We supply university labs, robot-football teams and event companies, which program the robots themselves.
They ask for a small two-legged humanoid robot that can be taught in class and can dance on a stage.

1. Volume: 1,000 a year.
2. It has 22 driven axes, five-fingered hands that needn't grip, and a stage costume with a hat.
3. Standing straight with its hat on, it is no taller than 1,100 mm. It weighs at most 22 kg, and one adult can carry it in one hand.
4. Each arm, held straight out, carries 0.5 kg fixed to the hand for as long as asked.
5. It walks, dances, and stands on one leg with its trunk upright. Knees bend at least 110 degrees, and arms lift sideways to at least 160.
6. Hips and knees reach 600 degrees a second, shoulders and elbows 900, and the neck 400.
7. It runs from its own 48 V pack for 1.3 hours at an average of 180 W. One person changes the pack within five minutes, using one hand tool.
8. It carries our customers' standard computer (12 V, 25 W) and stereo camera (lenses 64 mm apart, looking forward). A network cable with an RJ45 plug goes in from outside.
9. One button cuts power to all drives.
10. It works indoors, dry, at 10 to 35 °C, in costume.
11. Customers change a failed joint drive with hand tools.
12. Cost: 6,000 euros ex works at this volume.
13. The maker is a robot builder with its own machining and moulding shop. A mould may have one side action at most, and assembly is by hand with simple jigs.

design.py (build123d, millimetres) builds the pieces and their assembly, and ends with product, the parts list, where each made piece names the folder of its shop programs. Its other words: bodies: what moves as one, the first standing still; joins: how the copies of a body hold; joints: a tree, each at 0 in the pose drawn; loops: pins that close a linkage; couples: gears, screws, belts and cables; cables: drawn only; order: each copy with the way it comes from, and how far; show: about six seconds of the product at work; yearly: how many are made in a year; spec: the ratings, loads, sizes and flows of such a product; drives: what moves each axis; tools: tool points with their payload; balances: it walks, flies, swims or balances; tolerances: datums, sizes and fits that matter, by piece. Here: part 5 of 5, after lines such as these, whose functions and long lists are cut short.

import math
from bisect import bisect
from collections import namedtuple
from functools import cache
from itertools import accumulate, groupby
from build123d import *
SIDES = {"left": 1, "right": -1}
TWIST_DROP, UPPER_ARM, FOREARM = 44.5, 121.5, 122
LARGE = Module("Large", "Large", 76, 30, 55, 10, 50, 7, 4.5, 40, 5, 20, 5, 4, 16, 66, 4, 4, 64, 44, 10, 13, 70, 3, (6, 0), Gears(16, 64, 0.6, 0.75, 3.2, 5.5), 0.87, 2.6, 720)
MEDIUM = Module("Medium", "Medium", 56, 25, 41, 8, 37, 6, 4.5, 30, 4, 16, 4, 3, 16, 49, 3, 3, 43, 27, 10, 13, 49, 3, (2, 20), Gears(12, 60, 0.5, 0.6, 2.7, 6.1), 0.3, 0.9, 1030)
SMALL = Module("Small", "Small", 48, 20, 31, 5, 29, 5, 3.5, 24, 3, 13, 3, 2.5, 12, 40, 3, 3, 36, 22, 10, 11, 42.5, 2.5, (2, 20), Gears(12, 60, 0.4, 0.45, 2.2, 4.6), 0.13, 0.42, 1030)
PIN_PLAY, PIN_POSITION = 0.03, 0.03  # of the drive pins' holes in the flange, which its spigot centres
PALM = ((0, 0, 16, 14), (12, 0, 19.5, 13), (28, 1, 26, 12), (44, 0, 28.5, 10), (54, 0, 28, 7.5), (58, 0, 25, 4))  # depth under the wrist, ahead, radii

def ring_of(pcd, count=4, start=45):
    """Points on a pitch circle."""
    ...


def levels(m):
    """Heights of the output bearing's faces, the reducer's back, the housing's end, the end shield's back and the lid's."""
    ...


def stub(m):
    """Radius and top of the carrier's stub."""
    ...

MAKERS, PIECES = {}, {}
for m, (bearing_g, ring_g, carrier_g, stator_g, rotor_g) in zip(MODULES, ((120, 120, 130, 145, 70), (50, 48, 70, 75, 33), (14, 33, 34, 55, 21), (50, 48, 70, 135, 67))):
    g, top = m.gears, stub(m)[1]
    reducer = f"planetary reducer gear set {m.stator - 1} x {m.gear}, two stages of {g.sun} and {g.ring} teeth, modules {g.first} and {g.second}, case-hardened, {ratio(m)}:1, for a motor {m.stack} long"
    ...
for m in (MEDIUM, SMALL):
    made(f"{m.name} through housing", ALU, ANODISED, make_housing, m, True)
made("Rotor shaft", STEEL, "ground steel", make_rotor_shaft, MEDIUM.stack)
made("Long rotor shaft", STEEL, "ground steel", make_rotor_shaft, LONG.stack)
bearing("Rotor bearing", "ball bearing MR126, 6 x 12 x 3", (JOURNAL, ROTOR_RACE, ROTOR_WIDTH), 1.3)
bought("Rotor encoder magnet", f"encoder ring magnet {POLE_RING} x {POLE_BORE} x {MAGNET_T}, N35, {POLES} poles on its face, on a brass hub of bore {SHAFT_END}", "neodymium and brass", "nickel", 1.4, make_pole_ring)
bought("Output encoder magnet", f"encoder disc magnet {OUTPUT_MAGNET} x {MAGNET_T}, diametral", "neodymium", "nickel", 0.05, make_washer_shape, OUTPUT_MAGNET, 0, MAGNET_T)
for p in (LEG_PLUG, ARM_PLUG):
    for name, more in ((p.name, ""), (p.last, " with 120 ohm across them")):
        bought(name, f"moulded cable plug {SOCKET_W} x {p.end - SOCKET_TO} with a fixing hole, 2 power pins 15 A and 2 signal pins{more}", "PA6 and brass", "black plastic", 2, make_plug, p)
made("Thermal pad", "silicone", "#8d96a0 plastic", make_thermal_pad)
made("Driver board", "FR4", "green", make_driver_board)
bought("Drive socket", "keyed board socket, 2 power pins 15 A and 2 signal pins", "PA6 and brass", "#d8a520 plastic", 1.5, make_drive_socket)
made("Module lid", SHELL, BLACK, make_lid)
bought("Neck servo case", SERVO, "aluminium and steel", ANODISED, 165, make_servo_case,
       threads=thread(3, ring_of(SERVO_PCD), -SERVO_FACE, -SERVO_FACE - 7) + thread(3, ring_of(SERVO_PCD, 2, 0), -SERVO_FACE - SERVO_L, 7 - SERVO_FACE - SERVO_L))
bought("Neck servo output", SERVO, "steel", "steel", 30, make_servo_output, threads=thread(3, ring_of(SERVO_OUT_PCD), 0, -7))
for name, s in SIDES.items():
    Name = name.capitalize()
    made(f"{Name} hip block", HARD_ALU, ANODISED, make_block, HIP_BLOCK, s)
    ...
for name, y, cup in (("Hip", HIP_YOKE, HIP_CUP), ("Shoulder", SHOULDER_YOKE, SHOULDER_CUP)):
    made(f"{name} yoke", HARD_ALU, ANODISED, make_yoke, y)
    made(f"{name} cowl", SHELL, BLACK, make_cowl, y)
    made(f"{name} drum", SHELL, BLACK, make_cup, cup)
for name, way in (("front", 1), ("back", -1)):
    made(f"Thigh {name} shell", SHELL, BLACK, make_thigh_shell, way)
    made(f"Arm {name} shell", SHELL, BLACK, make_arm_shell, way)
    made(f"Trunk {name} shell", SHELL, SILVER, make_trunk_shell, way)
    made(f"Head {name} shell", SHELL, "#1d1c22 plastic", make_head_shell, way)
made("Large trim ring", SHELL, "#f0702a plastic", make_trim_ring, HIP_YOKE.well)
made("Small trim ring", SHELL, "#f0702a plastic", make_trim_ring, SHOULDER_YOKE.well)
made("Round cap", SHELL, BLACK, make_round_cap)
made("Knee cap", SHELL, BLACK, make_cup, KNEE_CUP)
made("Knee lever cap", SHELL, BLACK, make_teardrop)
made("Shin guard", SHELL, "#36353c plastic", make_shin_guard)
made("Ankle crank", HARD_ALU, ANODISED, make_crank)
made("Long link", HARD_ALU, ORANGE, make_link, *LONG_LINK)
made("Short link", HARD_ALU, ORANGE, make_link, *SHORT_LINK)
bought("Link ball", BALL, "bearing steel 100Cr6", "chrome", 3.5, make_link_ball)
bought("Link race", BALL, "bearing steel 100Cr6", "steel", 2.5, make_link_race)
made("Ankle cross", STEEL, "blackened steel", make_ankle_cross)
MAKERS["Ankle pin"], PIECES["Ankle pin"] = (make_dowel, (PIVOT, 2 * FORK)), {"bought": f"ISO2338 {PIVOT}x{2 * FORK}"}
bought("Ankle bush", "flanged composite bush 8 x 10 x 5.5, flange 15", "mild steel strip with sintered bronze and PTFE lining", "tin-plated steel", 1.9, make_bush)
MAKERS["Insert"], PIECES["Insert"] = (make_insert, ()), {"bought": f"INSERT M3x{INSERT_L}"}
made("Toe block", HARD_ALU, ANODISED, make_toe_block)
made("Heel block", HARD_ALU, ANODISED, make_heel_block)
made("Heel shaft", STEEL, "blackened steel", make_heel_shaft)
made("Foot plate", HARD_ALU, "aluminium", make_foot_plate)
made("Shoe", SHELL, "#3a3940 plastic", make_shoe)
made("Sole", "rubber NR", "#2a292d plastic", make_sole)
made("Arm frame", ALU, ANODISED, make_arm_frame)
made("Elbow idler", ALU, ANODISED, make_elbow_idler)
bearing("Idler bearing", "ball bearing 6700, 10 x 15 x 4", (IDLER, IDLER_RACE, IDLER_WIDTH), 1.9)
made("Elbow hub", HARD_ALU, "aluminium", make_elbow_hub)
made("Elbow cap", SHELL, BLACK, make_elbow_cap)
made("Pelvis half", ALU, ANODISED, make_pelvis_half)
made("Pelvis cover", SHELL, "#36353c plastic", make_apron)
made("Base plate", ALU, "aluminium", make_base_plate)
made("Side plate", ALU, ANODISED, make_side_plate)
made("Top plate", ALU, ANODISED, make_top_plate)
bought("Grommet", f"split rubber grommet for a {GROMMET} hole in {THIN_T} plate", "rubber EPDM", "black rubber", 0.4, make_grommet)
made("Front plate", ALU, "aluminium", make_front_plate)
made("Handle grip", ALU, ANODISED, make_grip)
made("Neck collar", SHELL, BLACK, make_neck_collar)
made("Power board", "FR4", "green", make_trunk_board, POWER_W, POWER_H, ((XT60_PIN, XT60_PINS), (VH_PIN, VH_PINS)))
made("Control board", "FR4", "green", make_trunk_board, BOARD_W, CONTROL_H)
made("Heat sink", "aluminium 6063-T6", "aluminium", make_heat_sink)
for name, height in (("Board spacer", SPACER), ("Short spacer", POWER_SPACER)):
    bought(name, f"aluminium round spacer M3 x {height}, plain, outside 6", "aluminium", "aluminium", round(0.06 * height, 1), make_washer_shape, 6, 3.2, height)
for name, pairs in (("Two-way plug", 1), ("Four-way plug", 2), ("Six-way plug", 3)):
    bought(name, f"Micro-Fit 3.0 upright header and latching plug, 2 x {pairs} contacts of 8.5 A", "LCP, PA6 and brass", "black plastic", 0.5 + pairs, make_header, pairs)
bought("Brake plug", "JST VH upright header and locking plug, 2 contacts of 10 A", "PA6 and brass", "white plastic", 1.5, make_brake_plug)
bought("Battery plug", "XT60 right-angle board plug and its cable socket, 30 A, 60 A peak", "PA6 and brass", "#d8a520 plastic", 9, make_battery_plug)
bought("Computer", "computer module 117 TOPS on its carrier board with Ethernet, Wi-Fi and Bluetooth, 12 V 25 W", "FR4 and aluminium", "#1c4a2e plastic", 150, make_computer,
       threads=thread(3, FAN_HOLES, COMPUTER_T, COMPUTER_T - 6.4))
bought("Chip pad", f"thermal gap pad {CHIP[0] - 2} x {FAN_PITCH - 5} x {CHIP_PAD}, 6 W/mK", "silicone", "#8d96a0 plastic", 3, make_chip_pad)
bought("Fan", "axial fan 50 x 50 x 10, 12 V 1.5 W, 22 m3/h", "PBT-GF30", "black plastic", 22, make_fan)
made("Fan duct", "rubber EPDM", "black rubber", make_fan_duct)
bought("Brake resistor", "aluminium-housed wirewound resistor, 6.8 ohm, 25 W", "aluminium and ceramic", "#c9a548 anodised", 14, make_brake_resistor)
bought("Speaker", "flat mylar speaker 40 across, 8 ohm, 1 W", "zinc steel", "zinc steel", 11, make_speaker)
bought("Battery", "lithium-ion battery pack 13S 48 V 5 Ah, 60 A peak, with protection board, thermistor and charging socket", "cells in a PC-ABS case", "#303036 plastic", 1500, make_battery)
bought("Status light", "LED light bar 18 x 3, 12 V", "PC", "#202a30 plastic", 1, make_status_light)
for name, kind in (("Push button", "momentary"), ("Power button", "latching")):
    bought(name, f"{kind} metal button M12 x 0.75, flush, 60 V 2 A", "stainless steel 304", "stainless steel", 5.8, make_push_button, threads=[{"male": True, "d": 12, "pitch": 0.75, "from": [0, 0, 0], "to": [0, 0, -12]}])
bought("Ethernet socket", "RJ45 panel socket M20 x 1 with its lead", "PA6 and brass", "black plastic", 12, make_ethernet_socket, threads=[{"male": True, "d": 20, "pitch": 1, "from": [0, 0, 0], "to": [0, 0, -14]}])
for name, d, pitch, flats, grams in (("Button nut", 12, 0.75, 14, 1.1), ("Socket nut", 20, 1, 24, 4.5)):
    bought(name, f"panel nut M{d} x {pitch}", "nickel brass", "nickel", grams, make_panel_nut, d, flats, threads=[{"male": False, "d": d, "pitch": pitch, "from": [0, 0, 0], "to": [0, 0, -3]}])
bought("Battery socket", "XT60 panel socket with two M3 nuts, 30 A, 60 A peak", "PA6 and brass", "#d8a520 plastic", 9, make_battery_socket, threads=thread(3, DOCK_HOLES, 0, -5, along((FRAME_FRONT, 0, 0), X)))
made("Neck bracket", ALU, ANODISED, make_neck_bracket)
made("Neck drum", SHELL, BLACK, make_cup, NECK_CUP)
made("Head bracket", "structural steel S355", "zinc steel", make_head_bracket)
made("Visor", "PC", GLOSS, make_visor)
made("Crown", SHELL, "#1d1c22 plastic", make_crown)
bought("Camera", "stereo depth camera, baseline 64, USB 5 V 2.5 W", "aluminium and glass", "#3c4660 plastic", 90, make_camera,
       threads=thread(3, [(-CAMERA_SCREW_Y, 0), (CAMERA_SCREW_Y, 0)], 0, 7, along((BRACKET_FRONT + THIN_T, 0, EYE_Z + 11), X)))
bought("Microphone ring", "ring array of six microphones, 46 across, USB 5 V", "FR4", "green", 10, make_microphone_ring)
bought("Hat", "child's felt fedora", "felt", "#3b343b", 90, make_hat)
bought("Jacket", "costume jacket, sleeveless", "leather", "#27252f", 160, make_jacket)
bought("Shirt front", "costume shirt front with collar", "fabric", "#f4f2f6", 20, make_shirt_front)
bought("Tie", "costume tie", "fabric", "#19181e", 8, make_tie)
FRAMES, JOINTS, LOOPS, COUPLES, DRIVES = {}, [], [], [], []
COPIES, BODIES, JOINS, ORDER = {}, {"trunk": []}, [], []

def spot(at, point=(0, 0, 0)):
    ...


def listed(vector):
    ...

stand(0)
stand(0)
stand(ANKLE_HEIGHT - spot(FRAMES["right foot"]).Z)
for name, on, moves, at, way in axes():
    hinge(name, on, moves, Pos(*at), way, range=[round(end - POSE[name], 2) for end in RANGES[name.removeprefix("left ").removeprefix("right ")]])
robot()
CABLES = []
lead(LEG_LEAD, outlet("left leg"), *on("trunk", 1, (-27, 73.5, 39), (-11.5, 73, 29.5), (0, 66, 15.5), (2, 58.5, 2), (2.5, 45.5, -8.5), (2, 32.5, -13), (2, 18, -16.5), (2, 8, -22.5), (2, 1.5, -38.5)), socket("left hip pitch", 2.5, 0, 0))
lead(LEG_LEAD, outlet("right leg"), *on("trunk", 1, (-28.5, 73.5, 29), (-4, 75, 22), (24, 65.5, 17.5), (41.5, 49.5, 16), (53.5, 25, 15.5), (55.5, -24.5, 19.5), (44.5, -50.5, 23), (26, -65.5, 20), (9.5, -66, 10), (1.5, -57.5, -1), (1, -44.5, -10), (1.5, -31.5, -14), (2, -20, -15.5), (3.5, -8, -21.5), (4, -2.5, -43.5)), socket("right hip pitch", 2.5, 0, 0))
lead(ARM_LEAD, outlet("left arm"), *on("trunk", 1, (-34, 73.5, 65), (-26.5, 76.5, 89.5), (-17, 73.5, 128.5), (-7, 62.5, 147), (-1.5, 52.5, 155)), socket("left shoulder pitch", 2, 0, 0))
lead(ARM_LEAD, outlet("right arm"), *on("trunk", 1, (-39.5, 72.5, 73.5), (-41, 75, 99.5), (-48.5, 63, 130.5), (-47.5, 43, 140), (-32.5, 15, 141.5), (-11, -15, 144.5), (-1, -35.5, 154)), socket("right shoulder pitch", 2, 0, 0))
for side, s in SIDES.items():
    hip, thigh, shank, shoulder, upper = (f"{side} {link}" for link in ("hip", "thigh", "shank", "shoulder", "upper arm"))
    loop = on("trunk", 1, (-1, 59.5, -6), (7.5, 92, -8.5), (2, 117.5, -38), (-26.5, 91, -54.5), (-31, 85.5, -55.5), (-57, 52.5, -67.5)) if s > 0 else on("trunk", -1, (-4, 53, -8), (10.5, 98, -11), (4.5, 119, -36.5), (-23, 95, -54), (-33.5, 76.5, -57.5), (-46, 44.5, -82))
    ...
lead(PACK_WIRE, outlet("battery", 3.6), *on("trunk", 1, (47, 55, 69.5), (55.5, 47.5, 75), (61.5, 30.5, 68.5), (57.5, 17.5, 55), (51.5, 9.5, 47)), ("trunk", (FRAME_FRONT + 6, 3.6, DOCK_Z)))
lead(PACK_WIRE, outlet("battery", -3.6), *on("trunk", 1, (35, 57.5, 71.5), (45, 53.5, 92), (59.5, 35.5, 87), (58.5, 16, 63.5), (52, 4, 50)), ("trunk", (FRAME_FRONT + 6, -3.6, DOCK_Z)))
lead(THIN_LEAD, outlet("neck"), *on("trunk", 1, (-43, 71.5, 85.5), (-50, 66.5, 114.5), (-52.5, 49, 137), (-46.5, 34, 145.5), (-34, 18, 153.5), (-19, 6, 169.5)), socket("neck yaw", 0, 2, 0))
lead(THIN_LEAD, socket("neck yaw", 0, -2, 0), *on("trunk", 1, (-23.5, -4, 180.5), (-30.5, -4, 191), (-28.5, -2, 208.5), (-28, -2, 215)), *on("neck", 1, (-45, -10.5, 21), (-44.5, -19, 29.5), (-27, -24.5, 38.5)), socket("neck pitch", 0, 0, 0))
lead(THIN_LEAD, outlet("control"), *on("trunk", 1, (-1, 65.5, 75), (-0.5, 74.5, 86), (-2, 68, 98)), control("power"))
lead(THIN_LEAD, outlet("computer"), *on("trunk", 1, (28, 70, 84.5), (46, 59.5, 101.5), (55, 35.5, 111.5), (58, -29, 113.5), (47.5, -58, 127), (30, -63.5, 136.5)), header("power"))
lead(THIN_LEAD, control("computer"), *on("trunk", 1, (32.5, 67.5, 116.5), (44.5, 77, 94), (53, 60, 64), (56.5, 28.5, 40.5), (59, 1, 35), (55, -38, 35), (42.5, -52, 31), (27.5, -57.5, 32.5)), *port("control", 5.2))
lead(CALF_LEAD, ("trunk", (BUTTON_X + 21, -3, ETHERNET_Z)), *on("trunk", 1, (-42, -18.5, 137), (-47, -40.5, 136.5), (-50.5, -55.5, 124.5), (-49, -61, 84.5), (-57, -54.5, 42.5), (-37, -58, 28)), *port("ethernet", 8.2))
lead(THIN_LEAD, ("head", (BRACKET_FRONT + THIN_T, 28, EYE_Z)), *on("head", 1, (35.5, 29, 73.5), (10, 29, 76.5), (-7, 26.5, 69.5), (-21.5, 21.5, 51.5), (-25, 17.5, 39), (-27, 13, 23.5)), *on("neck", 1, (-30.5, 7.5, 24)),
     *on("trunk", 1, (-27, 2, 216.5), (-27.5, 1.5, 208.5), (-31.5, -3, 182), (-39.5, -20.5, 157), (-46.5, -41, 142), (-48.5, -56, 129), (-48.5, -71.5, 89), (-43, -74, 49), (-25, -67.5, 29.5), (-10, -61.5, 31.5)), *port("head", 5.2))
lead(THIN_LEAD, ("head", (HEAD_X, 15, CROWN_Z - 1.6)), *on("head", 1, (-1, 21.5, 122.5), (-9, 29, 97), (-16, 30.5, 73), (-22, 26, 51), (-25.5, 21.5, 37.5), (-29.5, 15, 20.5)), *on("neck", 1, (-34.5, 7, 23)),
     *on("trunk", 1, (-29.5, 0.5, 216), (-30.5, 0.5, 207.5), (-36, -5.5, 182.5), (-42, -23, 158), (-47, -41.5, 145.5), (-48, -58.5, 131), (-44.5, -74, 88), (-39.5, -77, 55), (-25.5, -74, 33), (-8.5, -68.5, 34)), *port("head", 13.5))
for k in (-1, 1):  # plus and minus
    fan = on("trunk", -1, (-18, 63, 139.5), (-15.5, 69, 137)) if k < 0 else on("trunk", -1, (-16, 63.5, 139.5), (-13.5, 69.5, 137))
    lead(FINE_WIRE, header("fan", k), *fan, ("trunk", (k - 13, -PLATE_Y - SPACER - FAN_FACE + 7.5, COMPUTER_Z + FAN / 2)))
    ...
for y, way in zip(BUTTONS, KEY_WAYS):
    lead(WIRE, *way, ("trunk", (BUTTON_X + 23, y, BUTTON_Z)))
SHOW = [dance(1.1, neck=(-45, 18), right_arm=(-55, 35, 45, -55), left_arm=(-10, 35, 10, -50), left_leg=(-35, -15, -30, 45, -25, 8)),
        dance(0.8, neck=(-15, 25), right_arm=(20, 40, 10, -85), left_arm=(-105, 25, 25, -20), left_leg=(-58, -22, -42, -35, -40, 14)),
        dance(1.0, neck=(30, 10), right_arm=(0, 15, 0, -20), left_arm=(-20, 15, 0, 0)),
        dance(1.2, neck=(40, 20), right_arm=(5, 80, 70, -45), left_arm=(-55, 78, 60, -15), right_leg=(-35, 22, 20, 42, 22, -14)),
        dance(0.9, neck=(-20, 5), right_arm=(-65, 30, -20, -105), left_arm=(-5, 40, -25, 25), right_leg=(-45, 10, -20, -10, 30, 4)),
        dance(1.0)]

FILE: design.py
product = {
    "name": "Booster K1 humanoid robot",
    "yearly": 1000,
    "pieces": PIECES,
    "bodies": BODIES,
    "joins": JOINS,
    "joints": JOINTS,
    "loops": LOOPS,
    "couples": COUPLES,
    "drives": DRIVES,  # what motor and gearing give; the controller holds hip pitch and hip roll to 30 N m
    "tools": [{"on": f"{side.capitalize()} hand-1", "at": listed(spot(FRAMES[f"{side} forearm"], (0, 0, -FOREARM - PALM[3][0]))), "payload_kg": 0.5} for side in SIDES],
    "balances": True,
    # Rails: the pack gives 48 V, 60 A peak, through the socket on the front plate, two wires of 4 mm2 and the power board's 40 A fuse. The latching power button starts the 12 V converter (4 A).
    # The control board measures the pack: it warns at 43 V and sits the robot down at 41 V, well before the converter stops by itself at 36 V.
    # 12 V feeds the computer (fan, speaker, and 5 V over USB to camera and microphones), the control board (3.3 V for its controller, inertial sensors and CAN; 12 V for the light), the motor switch's driver and the chopper.
    # That switch feeds five 48 V outlets, each with its own fuse: 15 A for a leg (cores of 1.5 mm2, 1 mm2 past the knee), 7.5 A for an arm (0.5 mm2), 3 A for the neck (0.35 mm2); all cores have thin ETFE insulation.
    # The controller keeps a leg under 25 A, for a second at most. The switch opens when the power button is let out, and when the control board drops RUN. There are no brakes.
    # Each driver board stores the charge that then keeps its motor's windings shorted for ten seconds.
    # At 58 V the chopper turns braking energy into the brake resistor, 500 W at most.
    # Each limb's lead carries 48 V and a CAN pair from plug to plug; in each module the driver board feeds the three phases and reads both encoders, the supply, and the heat of winding and bridge.
    # Two leads that meet at a socket are moulded into one plug. Each bus is a line with a resistor at each end: control board to right ankle; left ankle to neck pitch; left elbow to right elbow.
    # One of these 120 ohm is on the control board; the others are moulded into the last plug of each limb's lead and of the neck's.
    # The small signal plugs, the computer's and the neck servos' aren't drawn: their leads run on into the sockets
    # The neck servos hold their own drivers. The three other buttons go to the control board, and the Ethernet socket to the computer.
    "cables": CABLES,
    "tolerances": {f"{m.name} output flange": {"general": "ISO 2768-mK", "datums": [[m.collar / 2 - 1, 0, 0], [stub(m)[0] + 0.01, 0, levels(m).rear + 1.5]],
                                               "features": [{"at": listed((*p, -2)), "position": PIN_POSITION} for p in ring_of(m.pin_pcd, 2, 90)]} for m in (LARGE, MEDIUM, SMALL)},
    "order": ORDER,
    "show": SHOW,
    "spec": {"grams": 19600, "volts": 48, "watts": 180, "run_hours": 1.3},
}
